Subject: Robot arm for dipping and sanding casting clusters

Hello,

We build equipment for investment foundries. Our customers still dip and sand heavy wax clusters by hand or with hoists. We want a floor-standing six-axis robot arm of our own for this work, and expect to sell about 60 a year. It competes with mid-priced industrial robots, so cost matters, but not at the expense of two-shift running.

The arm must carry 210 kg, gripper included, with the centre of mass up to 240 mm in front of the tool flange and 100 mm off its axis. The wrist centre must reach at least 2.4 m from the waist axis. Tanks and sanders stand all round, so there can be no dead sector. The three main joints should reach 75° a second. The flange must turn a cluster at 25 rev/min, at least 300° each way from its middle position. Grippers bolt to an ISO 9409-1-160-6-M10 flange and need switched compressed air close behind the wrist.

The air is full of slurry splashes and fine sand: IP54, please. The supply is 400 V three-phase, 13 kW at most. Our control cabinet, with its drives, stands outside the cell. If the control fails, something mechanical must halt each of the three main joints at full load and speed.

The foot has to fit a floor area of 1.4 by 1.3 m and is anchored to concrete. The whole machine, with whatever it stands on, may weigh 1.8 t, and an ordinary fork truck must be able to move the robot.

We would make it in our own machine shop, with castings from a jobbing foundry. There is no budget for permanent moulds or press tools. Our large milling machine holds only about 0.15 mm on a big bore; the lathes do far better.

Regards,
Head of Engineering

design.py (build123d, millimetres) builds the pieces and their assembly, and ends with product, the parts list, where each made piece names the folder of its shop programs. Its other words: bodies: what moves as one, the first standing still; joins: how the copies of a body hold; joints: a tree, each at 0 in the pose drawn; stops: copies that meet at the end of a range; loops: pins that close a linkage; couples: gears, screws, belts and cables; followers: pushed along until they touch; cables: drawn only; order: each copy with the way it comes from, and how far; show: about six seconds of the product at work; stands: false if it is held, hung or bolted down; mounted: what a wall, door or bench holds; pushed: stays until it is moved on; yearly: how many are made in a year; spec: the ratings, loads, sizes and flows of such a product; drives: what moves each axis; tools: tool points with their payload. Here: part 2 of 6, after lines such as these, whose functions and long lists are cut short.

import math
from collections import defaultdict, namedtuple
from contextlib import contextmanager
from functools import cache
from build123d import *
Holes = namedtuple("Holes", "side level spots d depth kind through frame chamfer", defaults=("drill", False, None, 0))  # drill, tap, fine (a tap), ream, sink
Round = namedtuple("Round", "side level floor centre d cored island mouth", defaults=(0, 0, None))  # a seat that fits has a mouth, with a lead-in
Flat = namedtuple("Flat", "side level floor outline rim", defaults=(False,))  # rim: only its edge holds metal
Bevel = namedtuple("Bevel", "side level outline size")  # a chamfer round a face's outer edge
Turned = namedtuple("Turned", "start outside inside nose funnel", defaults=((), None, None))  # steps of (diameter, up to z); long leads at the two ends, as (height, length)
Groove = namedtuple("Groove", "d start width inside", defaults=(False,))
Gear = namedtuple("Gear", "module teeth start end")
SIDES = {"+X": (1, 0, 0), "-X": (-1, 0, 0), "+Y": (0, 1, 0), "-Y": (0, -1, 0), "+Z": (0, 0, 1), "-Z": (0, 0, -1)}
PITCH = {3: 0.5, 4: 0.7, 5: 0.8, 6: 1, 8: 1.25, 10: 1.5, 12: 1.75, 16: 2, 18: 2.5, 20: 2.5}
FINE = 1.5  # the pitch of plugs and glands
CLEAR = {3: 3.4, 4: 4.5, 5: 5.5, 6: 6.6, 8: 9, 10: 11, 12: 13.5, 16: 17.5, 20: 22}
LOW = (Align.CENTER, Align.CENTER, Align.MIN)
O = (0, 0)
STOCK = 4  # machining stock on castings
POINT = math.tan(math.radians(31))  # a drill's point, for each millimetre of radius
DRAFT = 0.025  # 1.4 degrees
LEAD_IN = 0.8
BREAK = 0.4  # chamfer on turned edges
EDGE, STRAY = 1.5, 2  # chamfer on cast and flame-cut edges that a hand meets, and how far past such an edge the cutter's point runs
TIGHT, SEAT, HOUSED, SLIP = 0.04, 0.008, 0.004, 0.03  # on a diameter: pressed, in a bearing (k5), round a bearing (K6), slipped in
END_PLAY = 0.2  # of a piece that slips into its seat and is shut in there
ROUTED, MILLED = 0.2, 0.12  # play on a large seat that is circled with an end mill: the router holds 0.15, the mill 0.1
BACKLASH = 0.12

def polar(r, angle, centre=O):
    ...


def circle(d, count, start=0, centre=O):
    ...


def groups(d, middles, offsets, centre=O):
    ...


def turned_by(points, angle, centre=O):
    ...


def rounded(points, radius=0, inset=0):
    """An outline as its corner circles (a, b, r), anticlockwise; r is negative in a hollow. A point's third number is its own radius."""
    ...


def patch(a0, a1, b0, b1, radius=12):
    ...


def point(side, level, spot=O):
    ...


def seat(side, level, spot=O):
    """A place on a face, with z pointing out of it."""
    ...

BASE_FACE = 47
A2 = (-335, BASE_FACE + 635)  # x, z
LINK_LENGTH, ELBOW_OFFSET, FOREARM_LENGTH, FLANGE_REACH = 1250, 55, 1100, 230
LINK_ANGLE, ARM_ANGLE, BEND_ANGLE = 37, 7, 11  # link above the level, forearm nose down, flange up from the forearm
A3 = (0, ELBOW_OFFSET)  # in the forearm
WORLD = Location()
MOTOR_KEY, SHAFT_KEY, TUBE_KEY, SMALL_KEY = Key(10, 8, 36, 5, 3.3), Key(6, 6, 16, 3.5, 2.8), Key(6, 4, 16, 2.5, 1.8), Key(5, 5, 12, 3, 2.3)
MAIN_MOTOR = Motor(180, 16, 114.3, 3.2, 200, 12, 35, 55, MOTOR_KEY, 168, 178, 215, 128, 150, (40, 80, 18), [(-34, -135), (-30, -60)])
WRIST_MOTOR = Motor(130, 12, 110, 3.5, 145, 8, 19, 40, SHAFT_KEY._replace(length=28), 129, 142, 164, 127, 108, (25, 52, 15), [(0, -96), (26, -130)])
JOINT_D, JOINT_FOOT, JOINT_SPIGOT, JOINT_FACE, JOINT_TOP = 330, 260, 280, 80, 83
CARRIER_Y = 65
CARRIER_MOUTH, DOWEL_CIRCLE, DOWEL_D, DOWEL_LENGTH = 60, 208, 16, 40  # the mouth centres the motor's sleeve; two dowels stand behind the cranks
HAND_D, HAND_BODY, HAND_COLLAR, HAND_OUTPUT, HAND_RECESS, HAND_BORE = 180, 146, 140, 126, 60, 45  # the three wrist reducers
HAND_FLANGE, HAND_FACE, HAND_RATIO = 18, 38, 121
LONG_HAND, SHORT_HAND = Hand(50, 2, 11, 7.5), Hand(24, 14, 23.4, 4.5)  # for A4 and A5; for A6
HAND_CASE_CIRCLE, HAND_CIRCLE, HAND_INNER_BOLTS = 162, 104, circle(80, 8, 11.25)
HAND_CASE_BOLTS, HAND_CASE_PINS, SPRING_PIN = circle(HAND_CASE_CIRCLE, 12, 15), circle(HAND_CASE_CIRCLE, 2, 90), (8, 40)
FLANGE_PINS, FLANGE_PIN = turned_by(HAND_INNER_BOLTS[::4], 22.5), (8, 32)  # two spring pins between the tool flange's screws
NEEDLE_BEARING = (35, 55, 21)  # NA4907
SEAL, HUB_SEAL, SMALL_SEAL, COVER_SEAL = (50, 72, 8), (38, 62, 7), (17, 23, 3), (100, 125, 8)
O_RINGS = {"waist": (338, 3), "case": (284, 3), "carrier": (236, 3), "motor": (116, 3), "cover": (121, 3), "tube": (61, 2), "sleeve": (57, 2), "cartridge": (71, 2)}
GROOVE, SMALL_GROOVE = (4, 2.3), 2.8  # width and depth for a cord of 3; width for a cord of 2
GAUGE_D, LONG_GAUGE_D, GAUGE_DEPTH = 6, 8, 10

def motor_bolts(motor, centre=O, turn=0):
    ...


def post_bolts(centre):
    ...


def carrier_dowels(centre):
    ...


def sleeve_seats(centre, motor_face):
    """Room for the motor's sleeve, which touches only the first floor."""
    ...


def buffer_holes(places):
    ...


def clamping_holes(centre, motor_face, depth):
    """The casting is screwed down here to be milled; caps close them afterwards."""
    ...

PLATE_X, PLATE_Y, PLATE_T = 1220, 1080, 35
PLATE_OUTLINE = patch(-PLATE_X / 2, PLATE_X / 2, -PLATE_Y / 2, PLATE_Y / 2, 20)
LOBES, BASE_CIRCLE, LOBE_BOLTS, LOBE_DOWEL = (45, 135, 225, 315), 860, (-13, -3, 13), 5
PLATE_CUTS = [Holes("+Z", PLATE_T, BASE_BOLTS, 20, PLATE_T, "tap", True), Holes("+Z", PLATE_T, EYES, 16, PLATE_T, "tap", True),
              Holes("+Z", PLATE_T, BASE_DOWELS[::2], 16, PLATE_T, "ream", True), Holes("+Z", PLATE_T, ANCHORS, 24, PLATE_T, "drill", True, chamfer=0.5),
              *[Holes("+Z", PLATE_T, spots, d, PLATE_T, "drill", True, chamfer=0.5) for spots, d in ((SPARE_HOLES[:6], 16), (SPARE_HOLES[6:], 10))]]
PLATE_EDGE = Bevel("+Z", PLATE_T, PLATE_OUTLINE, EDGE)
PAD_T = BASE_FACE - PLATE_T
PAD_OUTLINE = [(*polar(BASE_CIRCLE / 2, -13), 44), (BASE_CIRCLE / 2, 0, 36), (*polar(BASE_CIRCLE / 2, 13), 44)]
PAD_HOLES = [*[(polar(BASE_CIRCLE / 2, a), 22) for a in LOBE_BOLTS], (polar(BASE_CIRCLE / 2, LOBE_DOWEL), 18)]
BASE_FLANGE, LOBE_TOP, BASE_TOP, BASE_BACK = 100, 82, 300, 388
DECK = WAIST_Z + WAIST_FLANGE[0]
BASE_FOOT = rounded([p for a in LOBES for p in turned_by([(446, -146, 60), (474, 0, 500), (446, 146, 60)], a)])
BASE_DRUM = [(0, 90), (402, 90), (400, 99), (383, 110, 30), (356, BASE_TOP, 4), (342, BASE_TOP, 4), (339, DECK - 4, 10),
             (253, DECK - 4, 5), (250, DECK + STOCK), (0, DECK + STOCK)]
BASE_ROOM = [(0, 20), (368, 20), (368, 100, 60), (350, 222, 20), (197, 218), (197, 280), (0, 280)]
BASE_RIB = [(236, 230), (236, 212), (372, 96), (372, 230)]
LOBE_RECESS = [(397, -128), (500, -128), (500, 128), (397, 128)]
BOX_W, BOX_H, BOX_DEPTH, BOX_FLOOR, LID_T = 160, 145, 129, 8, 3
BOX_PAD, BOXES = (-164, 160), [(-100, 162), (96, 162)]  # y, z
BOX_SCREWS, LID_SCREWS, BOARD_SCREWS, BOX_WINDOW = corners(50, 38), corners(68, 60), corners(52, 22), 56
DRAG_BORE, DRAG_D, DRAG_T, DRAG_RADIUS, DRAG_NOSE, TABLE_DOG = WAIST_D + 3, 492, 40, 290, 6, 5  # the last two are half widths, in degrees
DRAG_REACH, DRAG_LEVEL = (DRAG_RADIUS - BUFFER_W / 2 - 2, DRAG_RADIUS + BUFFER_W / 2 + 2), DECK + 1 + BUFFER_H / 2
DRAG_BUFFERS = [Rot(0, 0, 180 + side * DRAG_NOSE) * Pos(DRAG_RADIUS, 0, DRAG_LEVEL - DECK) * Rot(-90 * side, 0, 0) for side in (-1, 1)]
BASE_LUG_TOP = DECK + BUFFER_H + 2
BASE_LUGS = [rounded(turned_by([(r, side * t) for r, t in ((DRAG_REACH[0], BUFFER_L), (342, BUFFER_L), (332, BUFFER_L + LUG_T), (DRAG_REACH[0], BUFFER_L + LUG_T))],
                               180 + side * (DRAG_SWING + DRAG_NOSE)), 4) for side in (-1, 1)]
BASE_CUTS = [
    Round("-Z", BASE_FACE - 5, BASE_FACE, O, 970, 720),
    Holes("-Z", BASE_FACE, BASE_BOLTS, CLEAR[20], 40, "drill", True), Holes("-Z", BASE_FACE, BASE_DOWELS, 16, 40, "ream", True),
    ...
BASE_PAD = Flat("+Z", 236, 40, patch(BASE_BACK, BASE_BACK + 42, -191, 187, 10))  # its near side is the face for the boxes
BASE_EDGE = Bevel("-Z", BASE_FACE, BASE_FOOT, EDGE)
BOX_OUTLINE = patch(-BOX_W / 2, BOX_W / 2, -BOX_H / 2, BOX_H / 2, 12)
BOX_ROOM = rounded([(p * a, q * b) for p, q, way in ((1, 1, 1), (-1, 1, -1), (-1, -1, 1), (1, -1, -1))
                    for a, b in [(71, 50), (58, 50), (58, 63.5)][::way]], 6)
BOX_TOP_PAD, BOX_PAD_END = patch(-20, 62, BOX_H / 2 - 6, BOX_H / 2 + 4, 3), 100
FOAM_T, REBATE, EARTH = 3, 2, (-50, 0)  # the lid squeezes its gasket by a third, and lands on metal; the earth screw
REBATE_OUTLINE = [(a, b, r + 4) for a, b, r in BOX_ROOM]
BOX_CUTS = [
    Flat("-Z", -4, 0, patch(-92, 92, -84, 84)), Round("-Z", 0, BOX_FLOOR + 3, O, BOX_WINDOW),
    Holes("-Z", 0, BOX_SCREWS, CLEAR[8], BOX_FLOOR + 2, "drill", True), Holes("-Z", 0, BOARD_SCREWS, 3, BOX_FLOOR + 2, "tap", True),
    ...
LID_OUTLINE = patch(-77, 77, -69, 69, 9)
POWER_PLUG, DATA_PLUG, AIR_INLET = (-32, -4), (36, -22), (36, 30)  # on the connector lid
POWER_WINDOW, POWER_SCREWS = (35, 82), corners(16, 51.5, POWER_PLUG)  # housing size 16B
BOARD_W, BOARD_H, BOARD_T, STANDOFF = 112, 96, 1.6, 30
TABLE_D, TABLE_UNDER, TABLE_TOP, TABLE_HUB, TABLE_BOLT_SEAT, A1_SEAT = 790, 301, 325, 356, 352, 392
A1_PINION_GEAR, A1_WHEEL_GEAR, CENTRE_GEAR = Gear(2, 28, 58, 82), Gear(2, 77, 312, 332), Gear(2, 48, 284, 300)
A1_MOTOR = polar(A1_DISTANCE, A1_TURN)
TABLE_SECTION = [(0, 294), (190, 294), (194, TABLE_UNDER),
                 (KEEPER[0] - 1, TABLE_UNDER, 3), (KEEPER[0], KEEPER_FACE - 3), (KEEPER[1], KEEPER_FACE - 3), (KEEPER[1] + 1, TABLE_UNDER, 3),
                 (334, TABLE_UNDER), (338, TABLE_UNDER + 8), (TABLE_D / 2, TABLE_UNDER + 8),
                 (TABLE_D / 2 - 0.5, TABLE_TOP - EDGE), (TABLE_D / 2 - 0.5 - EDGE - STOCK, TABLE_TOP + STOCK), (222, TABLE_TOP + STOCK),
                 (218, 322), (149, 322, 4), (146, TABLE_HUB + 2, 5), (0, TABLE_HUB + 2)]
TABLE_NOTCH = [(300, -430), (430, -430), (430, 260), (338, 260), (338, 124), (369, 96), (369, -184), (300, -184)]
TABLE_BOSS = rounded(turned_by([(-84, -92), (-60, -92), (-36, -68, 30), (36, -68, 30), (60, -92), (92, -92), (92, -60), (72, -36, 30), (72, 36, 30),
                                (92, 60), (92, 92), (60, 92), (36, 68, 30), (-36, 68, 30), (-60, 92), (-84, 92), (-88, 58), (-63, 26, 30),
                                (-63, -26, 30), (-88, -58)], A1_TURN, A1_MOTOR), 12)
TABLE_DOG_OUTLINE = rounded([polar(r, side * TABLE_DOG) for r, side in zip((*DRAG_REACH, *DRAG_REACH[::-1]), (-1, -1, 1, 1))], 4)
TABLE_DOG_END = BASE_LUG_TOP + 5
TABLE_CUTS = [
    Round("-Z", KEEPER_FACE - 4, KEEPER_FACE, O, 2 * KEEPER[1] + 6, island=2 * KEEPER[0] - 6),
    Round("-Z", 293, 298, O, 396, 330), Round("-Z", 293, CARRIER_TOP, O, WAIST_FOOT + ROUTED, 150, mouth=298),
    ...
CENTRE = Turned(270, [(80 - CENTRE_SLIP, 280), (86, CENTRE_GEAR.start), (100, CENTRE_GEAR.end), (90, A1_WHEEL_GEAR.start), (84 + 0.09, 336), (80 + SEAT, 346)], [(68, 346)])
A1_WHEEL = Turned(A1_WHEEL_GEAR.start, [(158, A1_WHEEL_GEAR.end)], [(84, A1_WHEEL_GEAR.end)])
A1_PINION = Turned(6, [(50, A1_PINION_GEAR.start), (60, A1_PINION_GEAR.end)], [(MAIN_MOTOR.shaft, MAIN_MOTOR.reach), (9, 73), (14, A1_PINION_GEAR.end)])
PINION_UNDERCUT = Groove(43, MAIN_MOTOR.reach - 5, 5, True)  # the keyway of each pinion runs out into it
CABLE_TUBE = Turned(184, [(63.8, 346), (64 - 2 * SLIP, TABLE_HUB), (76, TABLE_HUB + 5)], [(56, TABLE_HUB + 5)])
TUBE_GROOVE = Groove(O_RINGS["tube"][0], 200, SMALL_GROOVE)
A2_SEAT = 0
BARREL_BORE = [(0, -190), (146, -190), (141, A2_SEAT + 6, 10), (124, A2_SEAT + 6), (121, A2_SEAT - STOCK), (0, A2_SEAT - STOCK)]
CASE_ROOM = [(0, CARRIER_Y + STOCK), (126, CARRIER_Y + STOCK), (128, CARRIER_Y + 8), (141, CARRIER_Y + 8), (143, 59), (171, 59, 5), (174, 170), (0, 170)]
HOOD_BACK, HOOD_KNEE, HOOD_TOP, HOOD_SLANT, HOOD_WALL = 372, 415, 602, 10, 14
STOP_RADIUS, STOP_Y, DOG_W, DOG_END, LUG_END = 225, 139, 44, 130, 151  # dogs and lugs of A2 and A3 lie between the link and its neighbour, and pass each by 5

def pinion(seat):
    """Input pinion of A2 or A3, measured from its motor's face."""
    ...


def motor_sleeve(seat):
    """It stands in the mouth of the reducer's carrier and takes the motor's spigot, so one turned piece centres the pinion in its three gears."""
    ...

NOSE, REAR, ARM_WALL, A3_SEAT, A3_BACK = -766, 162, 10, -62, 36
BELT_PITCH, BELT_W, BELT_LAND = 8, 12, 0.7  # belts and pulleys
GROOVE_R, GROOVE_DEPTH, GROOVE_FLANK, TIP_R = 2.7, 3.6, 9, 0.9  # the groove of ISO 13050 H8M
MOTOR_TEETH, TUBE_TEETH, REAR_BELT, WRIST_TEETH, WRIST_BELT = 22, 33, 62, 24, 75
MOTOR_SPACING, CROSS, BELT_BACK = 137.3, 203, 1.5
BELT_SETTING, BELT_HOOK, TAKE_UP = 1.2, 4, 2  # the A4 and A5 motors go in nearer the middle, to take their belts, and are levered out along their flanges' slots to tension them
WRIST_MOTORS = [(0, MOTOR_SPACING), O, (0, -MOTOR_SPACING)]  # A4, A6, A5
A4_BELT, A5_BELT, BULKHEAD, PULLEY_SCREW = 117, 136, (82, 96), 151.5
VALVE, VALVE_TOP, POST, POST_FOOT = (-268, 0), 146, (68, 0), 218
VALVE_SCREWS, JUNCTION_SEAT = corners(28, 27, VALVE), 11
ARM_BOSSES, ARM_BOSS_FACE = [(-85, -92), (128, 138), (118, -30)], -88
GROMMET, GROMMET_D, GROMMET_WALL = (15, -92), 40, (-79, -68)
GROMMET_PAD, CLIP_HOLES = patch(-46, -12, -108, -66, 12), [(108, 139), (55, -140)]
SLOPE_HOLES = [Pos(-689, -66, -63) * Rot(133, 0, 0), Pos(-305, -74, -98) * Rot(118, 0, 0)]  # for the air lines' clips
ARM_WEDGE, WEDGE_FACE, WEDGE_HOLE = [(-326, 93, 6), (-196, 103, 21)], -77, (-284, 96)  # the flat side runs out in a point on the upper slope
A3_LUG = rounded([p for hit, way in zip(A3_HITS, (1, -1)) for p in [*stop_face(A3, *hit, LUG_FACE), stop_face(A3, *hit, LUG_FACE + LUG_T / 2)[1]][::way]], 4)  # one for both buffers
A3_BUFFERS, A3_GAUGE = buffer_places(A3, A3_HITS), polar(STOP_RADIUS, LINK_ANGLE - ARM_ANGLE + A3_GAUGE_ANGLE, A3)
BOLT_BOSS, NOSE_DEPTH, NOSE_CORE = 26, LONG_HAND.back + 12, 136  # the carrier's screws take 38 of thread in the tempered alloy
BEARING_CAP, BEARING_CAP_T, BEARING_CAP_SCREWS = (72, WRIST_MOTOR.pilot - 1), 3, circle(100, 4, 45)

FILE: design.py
ARM_CUTS = [
    Round("-Y", GROMMET_WALL[0] - 1, GROMMET_WALL[1] + 2, GROMMET, GROMMET_D),
    Flat("-Y", A3_SEAT - 5, A3_SEAT, patch(-93, 93, A3[1] - 93, A3[1] + 93, 25)),
    *sleeve_seats(A3, A3_SEAT), Holes("-Y", A3_SEAT, motor_bolts(MAIN_MOTOR, A3), 12, 20, "tap", True), Holes("-Y", ARM_BOSS_FACE, ARM_BOSSES, 8, 10, "tap"),
    Holes("-Y", GROMMET_WALL[0], CLIP_HOLES, 5, 5, "tap"), Holes("-Y", WEDGE_FACE, [WEDGE_HOLE], 6, 7, "tap"),
    *[Holes("+Z", 1, [O], 5, 6, "tap", False, at) for at in SLOPE_HOLES],
    Round("+Y", CARRIER_Y + 9, CARRIER_Y + 4, A3, 292, 240), Round("+Y", CARRIER_Y + 5, CARRIER_Y, A3, JOINT_FOOT + ROUTED, 40, mouth=CARRIER_Y + 4),
    Round("+Y", CARRIER_Y, A3_BACK - 2, A3, CARRIER_MOUTH + 2, 40), Holes("+Y", CARRIER_Y, post_bolts(A3), 16, CARRIER_Y - BOLT_BOSS, "tap", True),
    Holes("+Y", CARRIER_Y, carrier_dowels(A3), DOWEL_D, DOWEL_LENGTH / 2 + 1, "ream"),
    Flat("+Y", LUG_END + 5, LUG_END, [(a, b, r + 8) for a, b, r in A3_LUG]), *buffer_holes(A3_BUFFERS), Holes("+Y", LUG_END, [A3_GAUGE], LONG_GAUGE_D, GAUGE_DEPTH, "ream"),
    Round("-X", NOSE - 5, NOSE, O, 190, 130), Round("-X", NOSE, NOSE + NOSE_DEPTH, O, HAND_BODY + ROUTED, 130, mouth=NOSE), Holes("-X", NOSE, HAND_CASE_BOLTS, 8, 21, "tap"),
    Holes("-X", NOSE, HAND_CASE_PINS, SPRING_PIN[0], SPRING_PIN[1] - HAND_FLANGE + 1), Holes("+Y", HAND_D / 2, [(NOSE + 14, 0)], GAUGE_D, GAUGE_DEPTH, "ream"),
    Flat("+X", REAR + 5, REAR, patch(-92, 92, -234, 230)), *[Round("+X", REAR, REAR - 17, c, WRIST_MOTOR.pilot + (ROUTED if c == O else BELT_SETTING), 98, mouth=REAR) for c in WRIST_MOTORS],
    *[Round("+X", REAR, REAR - 17, (0, side * (MOTOR_SPACING + shift)), WRIST_MOTOR.pilot + BELT_SETTING, 100) for side in (-1, 1) for shift in (-BELT_HOOK, TAKE_UP)],
    *[Round("+X", level, floor, O, BEARING_CAP[1] + 0.6, cored) for level, floor, cored in ((REAR - 17, BULKHEAD[1] + 22, 96), (BULKHEAD[1] + 22, BULKHEAD[1], 62))],
    Holes("+X", BULKHEAD[1], BEARING_CAP_SCREWS, 5, BULKHEAD[1] - BULKHEAD[0], "tap", True),
    Round("+X", BULKHEAD[1], BULKHEAD[1] - 10, O, 78 - HOUSED, 62, mouth=BULKHEAD[1]), Round("+X", BULKHEAD[1] - 10, BULKHEAD[0] - 1, O, 72, 62),
    Holes("+X", REAR, [p for c in WRIST_MOTORS for p in motor_bolts(WRIST_MOTOR, c)], 8, 20, "tap"),
    Holes("+Z", VALVE_TOP, VALVE_SCREWS, 6, 13, "tap"), Holes("+Z", POST_FOOT, [POST], 12, 22, "tap", True)]
ARM_PADS = [Flat("-Y", -80, 39, patch(-328, -208, VALVE_TOP, VALVE_TOP + 42, 10)), Flat("-Y", -80, 24, patch(POST[0] - 36, POST[0] + 36, POST_FOOT, POST_FOOT + 42, 10))]
ARM_CLAMPING = clamping_holes(A3, A3_SEAT, 30)
HOSE_POST = Turned(-18, [(12, -3), (9.4, 0), (34, 8), (26, 54)])


def over_teeth(teeth):
    """As turned, with a skim left for the cutter."""
    return round(teeth * BELT_PITCH / math.pi - 2 * BELT_LAND + 0.4, 1)


def pulley_outline(teeth):
    """Each groove is a round root between two rounded tips."""
    rim = teeth * BELT_PITCH / (2 * math.pi) - BELT_LAND
    root = rim - GROOVE_DEPTH + GROOVE_R
    foot, along = Vector(*polar(GROOVE_R + TIP_R, 90 + GROOVE_FLANK, (root, 0))), Vector(*polar(1, GROOVE_FLANK))
    tip = foot + along * (math.sqrt(foot.dot(along) ** 2 - foot.length ** 2 + (rim - TIP_R) ** 2) - foot.dot(along))
    return [c for k in range(teeth) for c in turned_by([(tip.X, -tip.Y, TIP_R), (root, 0, -GROOVE_R), (tip.X, tip.Y, TIP_R)], 360 * k / teeth)]


# Shafts in the forearm, on its x. The A5 tube and the A6 shaft belong to the wrist, and plug into their pulley and coupling at the rear.
# Each has a pointed spline that finds a funnel. The tube's teeth take 23 before the wrist is home, the shaft's 14, and the sleeve only 5.
FACE = BELT_W / 2 + 1
FRONT = CROSS - FOREARM_LENGTH  # where the mitre pairs' axes meet
# Mitre gears of module 2: teeth, face, bore, front, back, hub. The large one is pressed on, and holds the bearing that locates the small one's shaft.
LARGE_MITRE, SMALL_MITRE = (34, 12, 29.98, 28, 56, HUB_SEAL[0]), (20, 9, 14, 15, 29, 24)
INNER_BEARING, OUTER_BEARING, SEAL_SEAT = (30, 37), (56, 69), (46, 56)  # from the gears' apex; the seal's case shuts the outer bearing in
SMALL_END, SMALL_STEP, SHAFT_D = SMALL_MITRE[3] + 0.3, SMALL_MITRE[4] + 0.3, SMALL_SEAL[0]
A4_TUBE = Turned(NOSE - 22, [(HAND_BORE - SLIP, NOSE + LONG_HAND.back + 6), (46, 30), (45 + TIGHT, 58)], [(36, 58)])
TUBE_SPLINE, SHAFT_SPLINE, HOB_ROOM = Gear(1, 28, 68, 98), Gear(1, 15, 100, 121), 12
A5_TUBE = Turned(FRONT + INNER_BEARING[1], [(30 + SEAT, FRONT + OUTER_BEARING[1]), (32, TUBE_SPLINE.start - HOB_ROOM), (25, TUBE_SPLINE.start), (30, TUBE_SPLINE.end)],
                 [(SMALL_SEAL[1], FRONT + INNER_BEARING[1] + 4), (21, TUBE_SPLINE.end)], nose=(3.5, 12))
A6_SHAFT = Turned(FRONT + SMALL_END, [(14 - SLIP, FRONT + SMALL_STEP), (15 + SEAT, FRONT + INNER_BEARING[1]), (SHAFT_D, SHAFT_SPLINE.start - HOB_ROOM), (12, SHAFT_SPLINE.start),
                                      (SHAFT_D, SHAFT_SPLINE.end)], nose=(4.5, 9))
GUIDE_GROOVE = Groove(14.9, -390, 4)  # a guide ring halves the span, or the shaft would whirl at its top speed of 3700 rpm
COUPLING = Turned(SHAFT_SPLINE.start, [(30, 157)], [(13.5, 118), (WRIST_MOTOR.shaft + 0.02, 157)], funnel=(3.5, 5))
COUPLING_UNDERCUT = Groove(25, COUPLING.inside[0][1], 5, True)  # the motor's keyway runs out into it
GUARD_D, GUARD_WALL, GUARD_X = 60, 2, (NOSE + NOSE_DEPTH - 6, -40)  # it keeps the motors' leads off the A4 tube
GUARD_FLANGE = Turned(NOSE + LONG_HAND.back + 2, [(HAND_BODY + ROUTED / 2, NOSE + NOSE_DEPTH), (GUARD_D + 10, NOSE + NOSE_DEPTH + 30)], [(GUARD_D + 0.1, NOSE + NOSE_DEPTH + 30)])
# The A5 pulley's belt is overhung, so it runs in two bearings inside the A4 pulley. The rear one locates it.
NESTED, NESTED_FRONT = (A4_BELT - 9, A4_BELT + 3), (66, 73)
NESTED_FIT = 0.012  # M7: their outer rings turn under the belt's pull
BEARING_SPACER = Turned(NESTED_FRONT[1], [(44, NESTED[0])], [(40.1, NESTED[0])])  # between their inner rings
A4_PULLEY = Turned(30, [(57.5, BULKHEAD[1] - 16), (60 + SEAT, BULKHEAD[1]), (66, BULKHEAD[1] + 5), (74, A4_BELT - FACE - 3), (91, A4_BELT - FACE), (over_teeth(TUBE_TEETH), A4_BELT + FACE)],
                   [(45, 60), (49.5, NESTED_FRONT[0] - END_PLAY), (52 - NESTED_FIT, NESTED_FRONT[1] + 1), (52.5, NESTED[0] - 4), (56, NESTED[0]),
                    (62 - NESTED_FIT, A4_BELT + FACE)])
A5_PULLEY = Turned(62, [(40 + SEAT, NESTED[1]), (46, A5_BELT - FACE - 3), (91, A5_BELT - FACE), (over_teeth(TUBE_TEETH), A5_BELT + FACE)],
                   [(26.5, 90), (34, A5_BELT + FACE)], funnel=(4.5, 8))
SNAP_T, SNAP_W, SNAP_SLOT = 1.5, 2.3, 1.6  # flat snap rings hold the other rings of the three bearings
SNAP_GROOVES = {"SW60": Groove(58.2, BULKHEAD[1] - 10 - SNAP_SLOT, SNAP_SLOT), "SB62": Groove(64.2, NESTED[1], SNAP_SLOT, True), "SW40": Groove(38.5, NESTED_FRONT[0] - SNAP_SLOT, SNAP_SLOT)}


def motor_pulley(belt):
    return Turned(belt - FACE, [(over_teeth(MOTOR_TEETH), belt + FACE), (62, belt + FACE + 3), (36, 157)], [(WRIST_MOTOR.shaft + 0.02, 157)])


# ---------------------------------------------------------------- wrist: x from its centre toward the elbow
FORK_BACK = NOSE + FOREARM_LENGTH - HAND_FACE
CHEEK, GAP, COVER_FACE, A5_FLANGE, FORK_BOSS, FORK_SEAT = -112, 77, 100, 78, 47, 272
A5_FACE = A5_FLANGE - HAND_FACE
# x, blend, crown, then the upper corners (y, z) from the near side to the far one
FORK_ROWS = [(0, 7, 109, [(CHEEK, 86), (-88, 106), (80, 102), (88, 80)]), (50, 7, 101, [(CHEEK, 81), (-84, 98), (78, 95), (88, 74)]),
             (110, 7, 91, [(CHEEK, 75), (-78, 88), (76, 88), (88, 68)]), (170, 9, 89, [(-109, 71), (-73, 86), (68, 86), (88, 60)]),
             (215, 14, 87, [(-101, 63), (-61, 85), (56, 85), (88, 52)]), (258, 22, 86, [(-90, 46), (-45, 85), (44, 85), (87, 43)]),
             (FORK_BACK + STOCK, 30, 86, [(-85, 35), (-35, 85), (35, 85), (85, 35)])]
CROTCH = rounded([(-140, -130), (198, -130), (158, -45, 60), (149, 0, 60), (158, 45, 60), (198, 130), (-140, 130)], 10)
COVER_OUTLINE = [(0, 0, 104), (CROSS, 0, 67)]
COVER_SCREWS = [*groups(195, (180,), (-105, -50, 0, 50, 105)), *groups(119, (0,), (-80, 0, 80), (CROSS, 0)), (118, 75), (118, -75)]
COVER_DOME, COVER_ROOM = ([(0, 0, 86), (CROSS, 0, 50)], [(0, 0, 78), (CROSS, 0, 47)]), ([(0, 0, 81), (CROSS, 0, 43)], [(0, 0, 73), (CROSS, 0, 41)])
COVER_RIM, COVER_TOP = COVER_FACE + 7, 192
GASKET_T, GASKET_FITTED, GASKET_WINDOW = 1, 0.85, [(0, 0, HAND_D / 2 + 2), (CROSS, 0, 50)]
# A toothed idler on an eccentric tensions each wrist belt from inside. Each has its own screw, and a socket for a key that the other leaves open.
ROLLERS, ROLLER_TEETH, ROLLER_THROW, SPACER_D = {"A5": (CROSS / 2, 16.84), "A6": (135, -16.06)}, 22, 4, 16
ROLLER_SCREWS = {axis: (x + ROLLER_THROW, z) for axis, (x, z) in ROLLERS.items()}
CARTRIDGE_D, CARTRIDGE_FLANGE, CARTRIDGE_SEAT, CARTRIDGE_SCREWS = 74, 102, COVER_FACE - 12, circle(88, 4, 45)
FORK_BOLTS, BOLT_CAPS = circle(HAND_CIRCLE, 16)[2:15], 177  # the A5 reducer's boss bars a driver from the other three
CONE_WASHER = 2  # the two seats beside that boss end in the drill's cone, and take conical washers
CAP_SCREWS, FORK_PLUGS = circle(141, 6, 0), [(100, 24), (100, -14)]  # these two plugs close the holes that the wrist is slung by
# The mitre gears run in grease, behind lip seals. It goes in at the upper port of each chamber and out at the lower.
FORK_PORT, FORK_CROWN, CHAMBER_D, TILT_PORT, TILT_CROWN = (215, 0), 87, 76, (0, -30), 80
A5_GAUGE_RADIUS, CHEEK_HOLES = 92, [(67, 67), (71, -66), (99, -66)]
A5_GAUGE = polar(A5_GAUGE_RADIUS, 180 - BEND_ANGLE)
SLEEVE_COLLAR = (82, 4)  # of the centring sleeve, between the fork and the A4 reducer
COLLAR_FLOOR = FORK_BACK - SLEEVE_COLLAR[1] - END_PLAY
FORK_CUTS = [
    Round("+X", FORK_BACK + 5, FORK_BACK, O, 186, 60), Round("+X", FORK_BACK, COLLAR_FLOOR, O, SLEEVE_COLLAR[0] + 1, 62),
    Round("+X", COLLAR_FLOOR, 246, O, CARTRIDGE_D, 62, mouth=COLLAR_FLOOR),
    Holes("+X", FORK_BACK, FORK_BOLTS, CLEAR[10], FORK_BACK - FORK_SEAT + 2), Holes("-X", 146, FORK_BOLTS[1:-1], 18, FORK_SEAT - 146, "sink"),
    Flat("+Y", COVER_FACE + 5, COVER_FACE, [(a, b, r + 8) for a, b, r in COVER_OUTLINE]),
    Round("+Y", COVER_FACE, 66, O, HAND_D + 2, 168), Round("+Y", 66, A5_FLANGE - HAND_FLANGE, O, HAND_D + 2, 128),
    Round("+Y", A5_FLANGE - HAND_FLANGE, FORK_BOSS - 1, O, HAND_COLLAR + MILLED, 128, mouth=A5_FLANGE - HAND_FLANGE),
    Round("+Y", COVER_FACE, CARTRIDGE_SEAT, (CROSS, 0), CARTRIDGE_FLANGE + 1, 62), Round("+Y", CARTRIDGE_SEAT, 22, (CROSS, 0), CARTRIDGE_D, 62, mouth=CARTRIDGE_SEAT),
    Holes("+Y", A5_FLANGE - HAND_FLANGE, HAND_CASE_BOLTS, 8, 13, "tap", True), Holes("+Y", COVER_FACE, COVER_SCREWS, 5, 12, "tap"),
    Holes("+Y", CARTRIDGE_SEAT, [(CROSS + a, b) for a, b in CARTRIDGE_SCREWS], 5, 12, "tap"), Holes("+Y", COVER_FACE, [*ROLLER_SCREWS.values()], 8, COVER_FACE - GAP, "tap", True),
    Round("-Y", CHEEK - 1, CHEEK + 10, O, 156, 112), Round("-Y", CHEEK + 10, 1 - GAP, O, 126, 112, mouth=CHEEK + 10),
    Holes("-Y", CHEEK + 10, CAP_SCREWS, 5, 14, "tap"), Holes("-Y", CHEEK, FORK_PLUGS, 25, 9, "sink"), Holes("-Y", CHEEK + 9, FORK_PLUGS, 18, 15, "fine"),
    Holes("-Y", CHEEK, CHEEK_HOLES, 6, 10, "tap"), Holes("-Y", CHEEK, [A5_GAUGE], 10, 13, "sink"), Holes("-Y", CHEEK + 13, [A5_GAUGE], GAUGE_D, -CHEEK - GAP - 13, "ream", True)]
CONE_SEATS = Holes("-X", 146, [FORK_BOLTS[0], FORK_BOLTS[-1]], 18, FORK_SEAT + CONE_WASHER - 146)
FORK_GAUGE = Holes("+Y", 86, [(FORK_BACK - 14, 0)], GAUGE_D, GAUGE_DEPTH, "ream")
FORK_PORTS = [f for side, k in (("+Z", 1), ("-Z", -1)) for f in (Holes(side, k * FORK_CROWN, [FORK_PORT], 18, 14, "fine"),
                                                                 Holes(side, k * (FORK_CROWN - 14), [FORK_PORT], 10, FORK_CROWN - 14 - CHAMBER_D / 2, through=True))]
COVER_CUTS = [Flat("-Y", COVER_FACE - 4, COVER_FACE, [(a, b, r + 8) for a, b, r in COVER_OUTLINE]),
              Holes("-Y", COVER_FACE, COVER_SCREWS, CLEAR[5], 9, "drill", True), Holes("+Y", COVER_RIM + 2, COVER_SCREWS, 10, 2, "sink")]
# The round cover's bearing takes most of the wrist's side moment, and its spigot passes that to the cheek: it is turned to suit its fork's bore.
ROUND_CAP = Turned(CHEEK, [(155, CHEEK + 10), (126 - SLIP, -76), (108, -72), (100 + SEAT, -49)], [(0, -98), (84, -49)])
CAP_GROOVE = Groove(126 - 2 * GROOVE[1], -96, GROOVE[0])
CAP_RINGS = [(110, 2), (64, 2)]  # face grooves: diameter, depth
TILT_NEAR, TILT_FLOOR, TILT_NOSE = -72, 26, HAND_FACE + 27 - FLANGE_REACH
TILT_BARREL = [(0, TILT_NEAR - STOCK), (79, TILT_NEAR - STOCK), (81, 0), (80, A5_FACE + STOCK), (35, A5_FACE + STOCK), (34, A5_FACE + 9), (0, A5_FACE + 9)]
TILT_CONE = [(0, 45), (60, 45), (66, 100, 60), (74, 122, 60), (88, 143, 14), (90, STOCK - TILT_NOSE), (0, STOCK - TILT_NOSE)]
TILT_BOLTS = circle(HAND_CIRCLE, 16, -135)[:13]
# The 61820 and the 61906 are pressed onto the round cover and the spin shaft on the bench, and slide into H7 seats.
TILT_CUTS = [
    Round("+Y", 72, A5_FACE + 5, O, 204, 180), Round("+Y", A5_FACE + 10, A5_FACE + 5, O, 90), Round("+Y", A5_FACE + 5, A5_FACE, O, 204, island=HAND_RECESS - MILLED),
    Round("-Y", TILT_NEAR - 5, TILT_NEAR, O, 170, 106), Round("-Y", TILT_NEAR, -50, O, 125, 108, mouth=TILT_NEAR),
    Round("-Y", -50, TILT_FLOOR - 5, O, 121, 108), Round("-Y", TILT_FLOOR - 5, TILT_FLOOR, O, 121), Round("-Y", TILT_FLOOR, INNER_BEARING[0], O, 38),
    Round("-Y", *INNER_BEARING, O, 28 - HOUSED, mouth=INNER_BEARING[0]), Round("-Y", INNER_BEARING[1], A5_FACE + 11, O, SMALL_SEAL[1], mouth=INNER_BEARING[1]),
    Holes("-Y", TILT_FLOOR, TILT_BOLTS, CLEAR[10], 18, "drill", True),
    Round("-X", TILT_NOSE - 5, TILT_NOSE, O, 188, 130), Round("-X", TILT_NOSE, -145, O, HAND_BODY + MILLED, 134, mouth=TILT_NOSE), Round("-X", -145, -140, O, HAND_BODY + MILLED, 60),
    Round("-X", -86, -70, O, 47, 34, mouth=-84), Round("-X", -70, -54, O, 44, 34), Holes("-X", TILT_NOSE, HAND_CASE_BOLTS, 8, 14.5, "tap")]
TILT_HOLES = [Holes("-Y", -66, [(-A5_GAUGE_RADIUS, 0)], GAUGE_D, GAUGE_DEPTH, "ream"), Holes("+Y", HAND_D / 2, [(TILT_NOSE + 12, 0)], GAUGE_D, GAUGE_DEPTH, "ream"),
              *[Holes(side, k * (TILT_CROWN + 1), [TILT_PORT], 18, 21, "fine", True) for side, k in (("+Z", 1), ("-Z", -1))]]
# The flange is ISO 9409-1-160-6-M10, with its spigot of 200 h8; z runs from the wrist's centre.
A6_FACE = FLANGE_REACH - 27
TOOL_FLANGE = Turned(A6_FACE - 10, [(210, 210), (204, 213), (208, 220), (200 - TIGHT, FLANGE_REACH)], [(184, A6_FACE - 2), (HAND_OUTPUT + SLIP, A6_FACE), (0, FLANGE_REACH - 8), (100, FLANGE_REACH)])
FLANGE_SEAT = A6_FACE + 9
FLANGE_CUTS = [Holes("+Z", FLANGE_REACH, circle(160, 6, 30), 10, 17, "tap"), Holes("+Z", FLANGE_REACH, [(80, 0)], 10, 29, "ream", True),
               Holes("+Z", FLANGE_REACH - 8, HAND_INNER_BOLTS, CLEAR[10], 19, "drill", True), Holes("+Z", FLANGE_REACH - 8, HAND_INNER_BOLTS, 17, 10, "sink")]
FLANGE_PIN_HOLES = Holes("+Z", FLANGE_REACH - 8, FLANGE_PINS, FLANGE_PIN[0], 19, through=True)
FLANGE_GAUGE = Holes("+X", 105, [(0, A6_FACE + 2)], GAUGE_D, GAUGE_DEPTH, "ream")
# Each large gear's bearings and seal stand in a sleeve, which goes into the fork with its gears on: the one on the forearm's axis, the cartridge across it.
GEAR_SEATS = [(HUB_SEAL[1], SEAL_SEAT[1]), (55 - HOUSED, OUTER_BEARING[1])]
SLEEVE = Turned(CROSS + SEAL_SEAT[0], [(CARTRIDGE_D - SLIP, FORK_BACK - SLEEVE_COLLAR[1]), (SLEEVE_COLLAR[0], FORK_BACK), (HAND_RECESS - SLIP, FORK_BACK + 5)],
                [*[(d, CROSS + z) for d, z in GEAR_SEATS], (48, FORK_BACK + 5)])
BEND_BELT, SPIN_BELT = 147, 165  # the two belts in the far cheek, on y
NEEDLE_FACE, CARTRIDGE_END = 128, 131.5
NEEDLE_SEAT = NEEDLE_FACE - NEEDLE_BEARING[2]  # under both belts' pull, 2300 N, the needles last 28000 h at top speed; a 6302, under 720 N, 20000 h
SNAP_GROOVES |= {"SB55": Groove(56.8, NEEDLE_FACE, SNAP_SLOT, True), "SW35": Groove(33.9, NEEDLE_SEAT - SNAP_SLOT, SNAP_SLOT)}  # one for each ring of the needle bearing
CARTRIDGE = Turned(SEAL_SEAT[0], [(CARTRIDGE_D - SLIP, CARTRIDGE_SEAT), (CARTRIDGE_FLANGE, COVER_FACE - 0.5), (66, CARTRIDGE_END)],
                   [*GEAR_SEATS, (48, NEEDLE_SEAT), (55 - HOUSED, CARTRIDGE_END)])
SLEEVE_GROOVE, CARTRIDGE_GROOVE = (Groove(O_RINGS["cartridge"][0], z, SMALL_GROOVE) for z in (FORK_BACK - 14, CARTRIDGE_SEAT - 14))
CARTRIDGE_CUTS = [Holes("+Z", COVER_FACE - 0.5, CARTRIDGE_SCREWS, 9.5, 5.5, "sink"), Holes("+Z", COVER_FACE - 6, CARTRIDGE_SCREWS, CLEAR[5], 6, through=True)]
PULLEY_SEAT = (BEND_BELT - 10, BEND_BELT + 3)  # of the bearing inside each pulley
CLIP_GROOVE, CLIP_T = Groove(44.5, PULLEY_SEAT[1], 1.85, True), 1.75  # DIN 472, 42 x 1.75
WRIST_RIM = [(54, BEND_BELT - FACE - 3), (67, BEND_BELT - FACE), (over_teeth(WRIST_TEETH), BEND_BELT + FACE)]

WRIST_BORE = [(20, PULLEY_SEAT[0] - 3), (34, PULLEY_SEAT[0]), (42 - HOUSED, BEND_BELT + FACE)]
CROSS_PULLEY = Turned(INNER_BEARING[1], [(30 + SEAT, OUTER_BEARING[1]), (34, NEEDLE_SEAT - 5), (35 + SEAT, NEEDLE_FACE), (41, CARTRIDGE_END + 1), *WRIST_RIM],
                      [(SMALL_SEAL[1], INNER_BEARING[1] + 4), *WRIST_BORE])
BEND_PULLEY = Turned(88, [(HAND_BORE - SLIP, A5_FLANGE + LONG_HAND.back + 4), *WRIST_RIM], WRIST_BORE)
SHIM_T = 1  # a pack under each 6302 is made up at assembly to the measured length between the outer rings' shoulders, with 0.05 of end play
CROSS_SHAFT = Turned(SMALL_END, [(14 - SLIP, SMALL_STEP), (15 + SEAT, INNER_BEARING[1]), (SHAFT_D, PULLEY_SEAT[0] - SHIM_T), (15 + SEAT, SPIN_BELT + 10)])
SPIN_PULLEY = Turned(-11, [(23, -FACE - 2.5), (67, -FACE), (over_teeth(WRIST_TEETH), FACE), (30, 11)], [(15, 11)])
SPIN_SHAFT = Turned(SMALL_END, [(14 - SLIP, SMALL_MITRE[4]), (22, 64), (30 + SEAT, 79), (36, 131), (52, 136.9), (HAND_BORE - SLIP, 170)])  # its collar leads the gear's thrust into the reducer
# (key, diameter, middle)
SMALL_SEAT, LARGE_SEAT = 22, 47.5
KEYS = {"A4 tube": [(TUBE_KEY, 45, NOSE + LONG_HAND.back - 12), (TUBE_KEY, 45, 44)], "A5 tube": [(TUBE_KEY, 30, FRONT + LARGE_SEAT)],
        "A6 shaft": [(SMALL_KEY, 14, FRONT + SMALL_SEAT)], "Cross pulley": [(TUBE_KEY, 30, LARGE_SEAT)], "Bend pulley": [(TUBE_KEY, 45, 116)],
        "Cross shaft": [(SMALL_KEY, 14, SMALL_SEAT), (SMALL_KEY, 15, SPIN_BELT)], "Spin shaft": [(SMALL_KEY, 14, SMALL_SEAT), (TUBE_KEY, 45, 153)]}
BAND, BAND_T, BAND_EYES = (FORK_BACK + 3, 26), 4, [polar(98, 121), polar(98, 115)]  # start and width; the air lines' eyes


# ---------------------------------------------------------------- modelling helpers
def arcs(outline, inset=0):
    """Start, middle and end of each corner's arc; straight lines join them."""
    normals = [math.degrees(math.atan2(d - b, c - a) - math.acos((r - s) / math.hypot(c - a, d - b)))
               for (a, b, r), (c, d, s) in zip(outline, [*outline[1:], outline[0]])]
    out = []
    for k, (a, b, r) in enumerate(outline):
        first, last = normals[k - 1], normals[k]
        sweep = (last - first) % 360 if r > 0 else -((first - last) % 360)
        out.append([polar(r - inset, first + sweep * f, (a, b)) for f in (0, 0.5, 1)])
    return out


def wire(side, level, outline, inset=0):
    bows = [[point(side, level, p) for p in arc] for arc in arcs(outline, inset)]
    return Wire([e for bow, after in zip(bows, [*bows[1:], bows[0]]) for e in (Edge.make_three_point_arc(*bow), Edge.make_line(bow[2], after[0]))])


def slab(side, outline, start, end, inset=0):
    return Solid.extrude(Face(wire(side, start, outline, inset)), point(side, end - start))


def drafted(side, outline, start, end, edge=0, inset=0, slope=DRAFT):
    """An outline that narrows from start to end, where its edge is rounded."""
    solid = Solid.make_loft([wire(side, start, outline, inset), wire(side, end, outline, inset + slope * abs(end - start))], ruled=True)
    far = [e for e in solid.edges() if abs(e.center().dot(point(side, 1)) - end) < 1e-3]
    return solid.fillet(edge, far) if edge else solid


def lug(side, outline, start, end, level, edge=0):
    """A drafted block that has its outline at level."""
    return drafted(side, outline, start, end, edge, -DRAFT * abs(level - start))


def parted(side, outline, start, parting, end):
    """An outline that narrows both ways from a parting."""
    return Solid.make_loft([wire(side, level, outline, DRAFT * abs(level - parting)) for level in (start, parting, end)], ruled=True)


def section(profile):
    """A face of (r, z) points in the XZ plane; a third number rounds that corner."""
    face = Face(Wire.make_polygon([(p[0], 0, p[1]) for p in profile]))
    for p in profile:
        if len(p) > 2:
            face = face.fillet_2d(p[2], [face.vertices().sort_by_distance((p[0], 0, p[1]))[0]])
    return face


def spun(profile, place=WORLD):
    return Solid.revolve(section(profile), 360, Axis.Z).moved(place)


def ring(inner, outer, start, end, place=WORLD):
    return spun([(inner / 2, start), (outer / 2, start), (outer / 2, end), (inner / 2, end)], place)


def boss(side, spot, d, start, end, slope=DRAFT):
    """A round boss, d across at its end."""
    length = abs(end - start)
    return spun([(0, 0), (d / 2 + slope * length, 0), (d / 2, length), (0, length)], seat(side, start, spot))


def pitch_of(holes):
    return PITCH[holes.d] if holes.kind == "tap" else FINE if holes.kind == "fine" else 0


def drill_size(holes):
    return round(round((holes.d - pitch_of(holes)) * 20) / 20, 2)


def drill_depth(holes):
    """How deep the drill's full diameter goes."""
    return holes.depth + (1 if holes.through else 2 * pitch_of(holes))


def tools(feature):
    """The solids that a machined feature takes away."""
    if isinstance(feature, Flat):
        return [slab(feature.side, feature.outline, feature.floor, feature.level)]
    if isinstance(feature, Bevel):
        side, level, outline, size = feature
        foot = level - sum(SIDES[side]) * (size + STRAY)
        return [slab(side, outline, foot, level, -2 * STRAY) - drafted(side, outline, foot, level, inset=-STRAY, slope=1)]
    if isinstance(feature, Round):
        r, height = feature.d / 2, abs(feature.level - feature.floor)
        wall = [(r, height)]
        if feature.mouth is not None:
            mouth = abs(feature.mouth - feature.floor)
            wall = [(r, mouth - LEAD_IN), (r + LEAD_IN, mouth), *[(r + LEAD_IN, height)] * (height > mouth)]
        return [spun([(feature.island / 2, 0), (r, 0), *wall, (feature.island / 2, height)], seat(feature.side, feature.floor, feature.centre))]
    r, depth = feature.d / 2, drill_depth(feature)
    if feature.through or feature.kind == "sink":
        profile = [(r, -depth), (0, -depth)]
    else:
        core = drill_size(feature) / 2
        profile = [*[(r, -feature.depth), (core, -feature.depth)] * (core < r), (core, -depth), (0, -depth - core * POINT)]
    hole = spun([(0, 0.5), *([(r + 0.5 + feature.chamfer, 0.5), (r, -feature.chamfer)] if feature.chamfer else [(r, 0.5)]), *profile])
    return [hole.moved((feature.frame or WORLD) * seat(feature.side, feature.level, spot)) for spot in feature.spots]


def machine(features):
    for feature in features:
        add(tools(feature), mode=Mode.SUBTRACT, clean=False)


def broken(d, other, inward):
    """Height and length of the chamfer where a step ends beside another; a low step is all chamfer. inward is 1 on the outside, -1 in a bore."""
    rise = 1 if other is None else inward * (d - other) / 2
    return (0, 0) if rise <= 0 or not d or (inward < 0 and d < 12 and other) else (rise, max(rise, BREAK)) if rise < 0.85 else (BREAK, BREAK)


def steps(start, diameters, inward, leads):
    """(r, z) along one skin of a turned piece; leads are the long tapers at its two ends."""
    out, z = [], start
    for k, (d, end) in enumerate(diameters):
        r = d / 2
        for at, other, way in ((z, diameters[k - 1][0] if k else None, 1), (end, diameters[k + 1][0] if k + 1 < len(diameters) else None, -1)):
            size, length = (other is None and leads[way < 0]) or broken(d, other, inward)
            out += [(r - inward * size, at), (r, at + way * length)][::way]
        z = end
    return [p for k, p in enumerate(out) if not k or math.dist(p, out[k - 1]) > 1e-6]


def lathe_profile(shape):
    end = shape.outside[-1][1]
    return steps(shape.start, shape.outside, 1, (None, shape.nose)) + steps(shape.start, shape.inside or [(0, end)], -1, (shape.funnel, None))[::-1]


def turn(shape):
    """Revolves a turned piece into the part that is being built."""
    revolve(section(lathe_profile(shape)), Axis.Z)


def groove(g):
    add(ring(*((0, g.d) if g.inside else (g.d, g.d + 20)), g.start, g.start + g.width), mode=Mode.SUBTRACT)


def gear_face(gear, backlash=BACKLASH):
    """Involute teeth, the first centred on x."""
    m, z = gear.module, gear.teeth
    pitch, alpha = m * z / 2, math.radians(20)
    base, root, tip = pitch * math.cos(alpha), pitch - 1.25 * m, pitch + m

    def half(r):
        t = math.acos(min(base / r, 1))
        return math.degrees((math.pi * m / 2 - backlash) / (2 * pitch) + math.tan(alpha) - alpha - math.tan(t) + t)

    low = max(base, root + 0.35 * m)
    heel = half(low) + math.degrees(0.22 * m / root)
    edges = []
    for k in range(z):
        at = lambda r, angle: Vector(*polar(r, 360 * k / z + angle), gear.start)
        for way in (-1, 1):
            edges += [Edge.make_line(at(root, way * heel), at(low, way * half(low))),
                      Edge.make_three_point_arc(*[at(r, way * half(r)) for r in (low, (low + tip) / 2, tip)])]
        edges += [Edge.make_line(at(tip, -half(tip)), at(tip, half(tip))), Edge.make_line(at(root, heel), at(root, 360 / z - heel))]
    return Face(Wire(edges))


def hob(gear):
    """Cuts the gaps between the teeth."""
    blank = Face(Wire.make_circle(gear.module * (gear.teeth / 2 + 2), Plane.XY.offset(gear.start)), [gear_face(gear).outer_wire()])
    extrude(blank, gear.end - gear.start, dir=(0, 0, 1), mode=Mode.SUBTRACT)


def spline_outline(gear):
    """The broached hole for a hobbed spline. Its straight flanks lie along the teeth at the pitch circle, with the backlash between."""
    half = 90 / gear.teeth
    flank = [polar(reach * gear.module, half - 20, polar(gear.module * gear.teeth / 2, half)) for reach in (-1, 1.2)]
    return [p for k in range(gear.teeth) for p in turned_by([(a, -b) for a, b in flank] + flank[::-1], 360 * k / gear.teeth)]


def spline_hole(gear, shape):
    """Through the first step of a bore."""
    with BuildSketch(Plane.XY.offset(shape.start)) as hole:
        Polygon(*spline_outline(gear), align=None)
    extrude(hole.sketch, shape.inside[0][1] - shape.start, mode=Mode.SUBTRACT)


def belt_grooves(teeth, middle):
    blank = Face(Wire.make_circle(over_teeth(teeth) / 2 + 1, Plane.XY.offset(middle - FACE)), [wire("+Z", middle - FACE, pulley_outline(teeth))])
    extrude(blank, 2 * FACE, dir=(0, 0, 1), mode=Mode.SUBTRACT)


def keyway(key, bore, start, end):
    """The groove in a hub, toward x."""
    with Locations((0, 0, start)):
        Box(bore / 2 + key.rise, key.width, end - start, align=(Align.MIN, Align.CENTER, Align.MIN), mode=Mode.SUBTRACT)


def key_place(key, d, middle):
    return Location(Plane((d / 2 - key.depth, 0, middle), x_dir=(0, 0, 1), z_dir=(1, 0, 0)))


def key_seats(piece):
    for key, d, middle in KEYS[piece]:
        with BuildSketch(Plane(key_place(key, d, middle))) as slot:
            SlotOverall(key.length, key.width)
        extrude(slot.sketch, key.depth + 1, mode=Mode.SUBTRACT)


def blended(x, points, reach, sharp):
    """A section across x through (y, z) corners, blended over reach except at those in sharp."""
    spots, ends = [Vector(x, *p) for p in points], []
    for k, p in enumerate(spots):
        near = [(k - 1) % len(spots), (k + 1) % len(spots)]
        ends.append([p if k in sharp else p + (spots[n] - p).normalized() * min(reach, (0.9 if n in sharp else 0.45) * (spots[n] - p).length) for n in near])
    edges = []
    for k, p in enumerate(spots):
        if k not in sharp:
            edges.append(Edge.make_bezier(ends[k][0], p, ends[k][1]))
        edges.append(Edge.make_line(ends[k][1], ends[(k + 1) % len(spots)][0]))
    return Wire(edges)


def between(rows, x):
    """The row at x, on curves that pass through the given rows and never overshoot them."""
    rates = [[(v - u) / (b[0] - a[0]) for u, v in zip(a, b)] for a, b in zip(rows, rows[1:])]
    slopes = [rates[0], *([2 * p * q / (p + q) if p * q > 0 else 0 for p, q in zip(a, b)] for a, b in zip(rates, rates[1:])), rates[-1]]
    k = max(0, min(sum(r[0] <= x for r in rows) - 1, len(rows) - 2))
    h = rows[k + 1][0] - rows[k][0]
    t = (x - rows[k][0]) / h
    return [(1 + 2 * t) * (1 - t) ** 2 * a + t * (1 - t) ** 2 * h * p + t * t * (3 - 2 * t) * b + t * t * (t - 1) * h * q
            for a, b, p, q in zip(rows[k], rows[k + 1], slopes[k], slopes[k + 1])]


def stations(start, end, count):
    return [start + (end - start) * k / (count - 1) for k in range(count)]


# ---------------------------------------------------------------- floor plate and base
def make_floor_plate():
    with BuildPart() as plate:
        extrude(Face(wire("+Z", 0, PLATE_OUTLINE)), PLATE_T, dir=(0, 0, 1))
        machine([PLATE_EDGE, *PLATE_CUTS])
    return plate.part


def flat_piece(outline, thickness, holes):
    """A laser-cut piece with round holes: (spot, diameter)."""
    with BuildPart() as piece:
        extrude(Face(wire("+Z", 0, outline)), thickness, dir=(0, 0, 1))
        for spot, d in holes:
            with Locations(spot):
                Hole(d / 2)
    return piece.part


@cache
def make_foot_pad():
    return flat_piece(PAD_OUTLINE, PAD_T, PAD_HOLES)


@cache
def base_skin():
    with BuildPart() as base:
        add(drafted("+Z", BASE_FOOT, BASE_FACE - STOCK, BASE_FLANGE, 7))
        add(spun(BASE_DRUM))
        add(drafted("+Z", patch(240, BASE_BACK + 20, *BOX_PAD, 6), 92, 230, 5))
        add(drafted("+Z", patch(BASE_BACK + 2, 480, -201, 197), 240, BASE_FACE - 5), mode=Mode.SUBTRACT)
        for angle in LOBES:
            add(drafted("+Z", rounded(turned_by(LOBE_RECESS, angle), 26), 130, LOBE_TOP + STOCK, inset=-2.5), mode=Mode.SUBTRACT)
        add([lug("+Z", outline, DECK - 8, BASE_LUG_TOP, DECK + 1, 2) for outline in BASE_LUGS])
    return base.part


@cache
def base_core():
    with BuildPart() as core:
        add(spun(BASE_ROOM))
        add(slab("+X", patch(-138, 134, 110, 214, 10), 250, BASE_BACK - 24))
        add([ring(0, BOX_WINDOW, 360, BASE_BACK + 10, seat("+X", 0, c)) for c in BOXES])
        for angle in range(45, 360, 45):
            add(slab("+Y", rounded(BASE_RIB, 2), -7, 7).rotate(Axis.Z, angle), mode=Mode.SUBTRACT)
    return core.part


def make_base():
    with BuildPart() as base:
        add(base_skin())
        add(base_core(), mode=Mode.SUBTRACT)
        machine([*BASE_CUTS, BASE_PAD, BASE_EDGE])
    return base.part


@cache
def box_casting():
    with BuildPart() as box:
        add(drafted("+Z", BOX_OUTLINE, -3, BOX_DEPTH + 3, slope=0.02))
        add(drafted("+Z", BOX_TOP_PAD, -3, BOX_PAD_END, slope=0.02))
        add(drafted("+Z", BOX_ROOM, BOX_DEPTH + 4, BOX_FLOOR + 2, 3, slope=0.02), mode=Mode.SUBTRACT)
    return box.part


@cache
def make_connection_box():
    with BuildPart() as box:
        add(box_casting())
        machine(BOX_CUTS)
    return box.part


@cache
def make_lid_gasket():  # drawn free
    with BuildPart() as gasket:
        extrude(Face(wire("+Z", 0, REBATE_OUTLINE, 0.2), [wire("+Z", 0, BOX_ROOM)]), FOAM_T, dir=(0, 0, 1))
    return gasket.part


def make_box_lid():
    return flat_piece(LID_OUTLINE, LID_T, [(p, CLEAR[5]) for p in LID_SCREWS])


def make_connector_lid():
    with BuildPart() as lid:
        add(flat_piece(LID_OUTLINE, LID_T, [*[(p, CLEAR[5]) for p in LID_SCREWS], (DATA_PLUG, 20.5), (AIR_INLET, 14.5), *[(p, 4) for p in POWER_SCREWS]]))
        with BuildSketch():
            with Locations(POWER_PLUG):
                RectangleRounded(*POWER_WINDOW, 3)
        extrude(amount=LID_T, mode=Mode.SUBTRACT)
    return lid.part


def make_resolver_board():
    with BuildPart() as board:
        Box(BOARD_W, BOARD_H, BOARD_T, align=LOW)
        with Locations(*BOARD_SCREWS):
            Hole(1.6)
    return board.part


# ---------------------------------------------------------------- waist
@cache
def turntable_skin():
    with BuildPart() as table:
        add(spun(TABLE_SECTION))
        add(Solid.make_loft([wire("+Z", z, rounded(TABLE_NOTCH, 12), inset) for z, inset in
                             ((TABLE_UNDER - 1, 0.9), (TABLE_TOP - EDGE, 0.3), (TABLE_TOP + STOCK + 1, -0.7 - EDGE - STOCK))], ruled=True), mode=Mode.SUBTRACT)
        add(drafted("+Z", TABLE_BOSS, 318, A1_SEAT + STOCK, inset=-1))
        add(lug("+Z", TABLE_DOG_OUTLINE, TABLE_UNDER + 2, TABLE_DOG_END, DECK + DRAG_T, 2))
    return table.part


@cache
def turntable_core():
    with BuildPart() as core:
        add(spun([(0, 270), (80, 270), (80, 332, 6), (28, 332), (28, 380), (0, 380)]))
        add(ring(0, 70, 290, A1_SEAT + 20, Pos(*A1_MOTOR)))
    return core.part


def make_turntable():
    with BuildPart() as table:
        add(turntable_skin())
        add(turntable_core(), mode=Mode.SUBTRACT)
        machine(TABLE_CUTS)
    return table.part


def make_drag_ring():
    with BuildPart() as drag:
        with BuildSketch() as plan:
            Circle(DRAG_D / 2)
            Polygon(*[polar(r, 180 + side * DRAG_NOSE) for r, side in ((DRAG_BORE / 2, 1), (DRAG_BORE / 2, -1), (DRAG_REACH[1], -1), (DRAG_REACH[1], 1))], align=None)
            fillet(plan.vertices(), 2)
            Circle(DRAG_BORE / 2, mode=Mode.SUBTRACT)
        extrude(amount=DRAG_T)
        machine(buffer_holes(DRAG_BUFFERS))
    return drag.part


def make_centre_gear():
    with BuildPart() as gear:
        turn(CENTRE)
        hob(CENTRE_GEAR)
    return gear.part


def make_waist_wheel():
    with BuildPart() as wheel:
        turn(A1_WHEEL)
        hob(A1_WHEEL_GEAR)
    return wheel.part


def keyed_pinion(shape, gear):
    with BuildPart() as piece:
        turn(shape)
        hob(gear)
        groove(PINION_UNDERCUT)
        keyway(MOTOR_KEY, MAIN_MOTOR.shaft, shape.start, PINION_UNDERCUT.start)
    return piece.part


def make_waist_pinion():
    return keyed_pinion(A1_PINION, A1_PINION_GEAR)


def make_shoulder_pinion():
    return keyed_pinion(*pinion(A2_SEAT))


def make_elbow_pinion():
    return keyed_pinion(*pinion(A3_SEAT))


def plain(shape, features=(), grooves=()):
    with BuildPart() as piece:
        turn(shape)
        for g in grooves:
            groove(g)
        machine(features)
    return piece.part


def make_shoulder_sleeve():
    shape, seal_groove = motor_sleeve(A2_SEAT)
    return plain(shape, grooves=[seal_groove])


def make_elbow_sleeve():
    shape, seal_groove = motor_sleeve(A3_SEAT)
    return plain(shape, grooves=[seal_groove])


def make_cable_tube():
    return plain(CABLE_TUBE, grooves=[TUBE_GROOVE])


# ---------------------------------------------------------------- column
def hood_outline(back, front, bottom, inset=0):
    slant = math.tan(math.radians(HOOD_SLANT))
    return rounded([(front, bottom, 3), (back, bottom, 3), (back, HOOD_KNEE, 30), (back - 184 * slant, HOOD_KNEE + 184, 22 - inset), (front, HOOD_TOP, 8)], inset=inset)


@cache
def column_hollows():
    """The motor's recess and the reducer's, and the hole between them."""
    axis = seat("+Y", 0, A2)
    return [spun(BARREL_BORE, axis), spun(CASE_ROOM, axis), spun([(0, A2_SEAT - 10), (24.5, A2_SEAT - 10), (23, 40), (24, 75), (0, 75)], axis)]
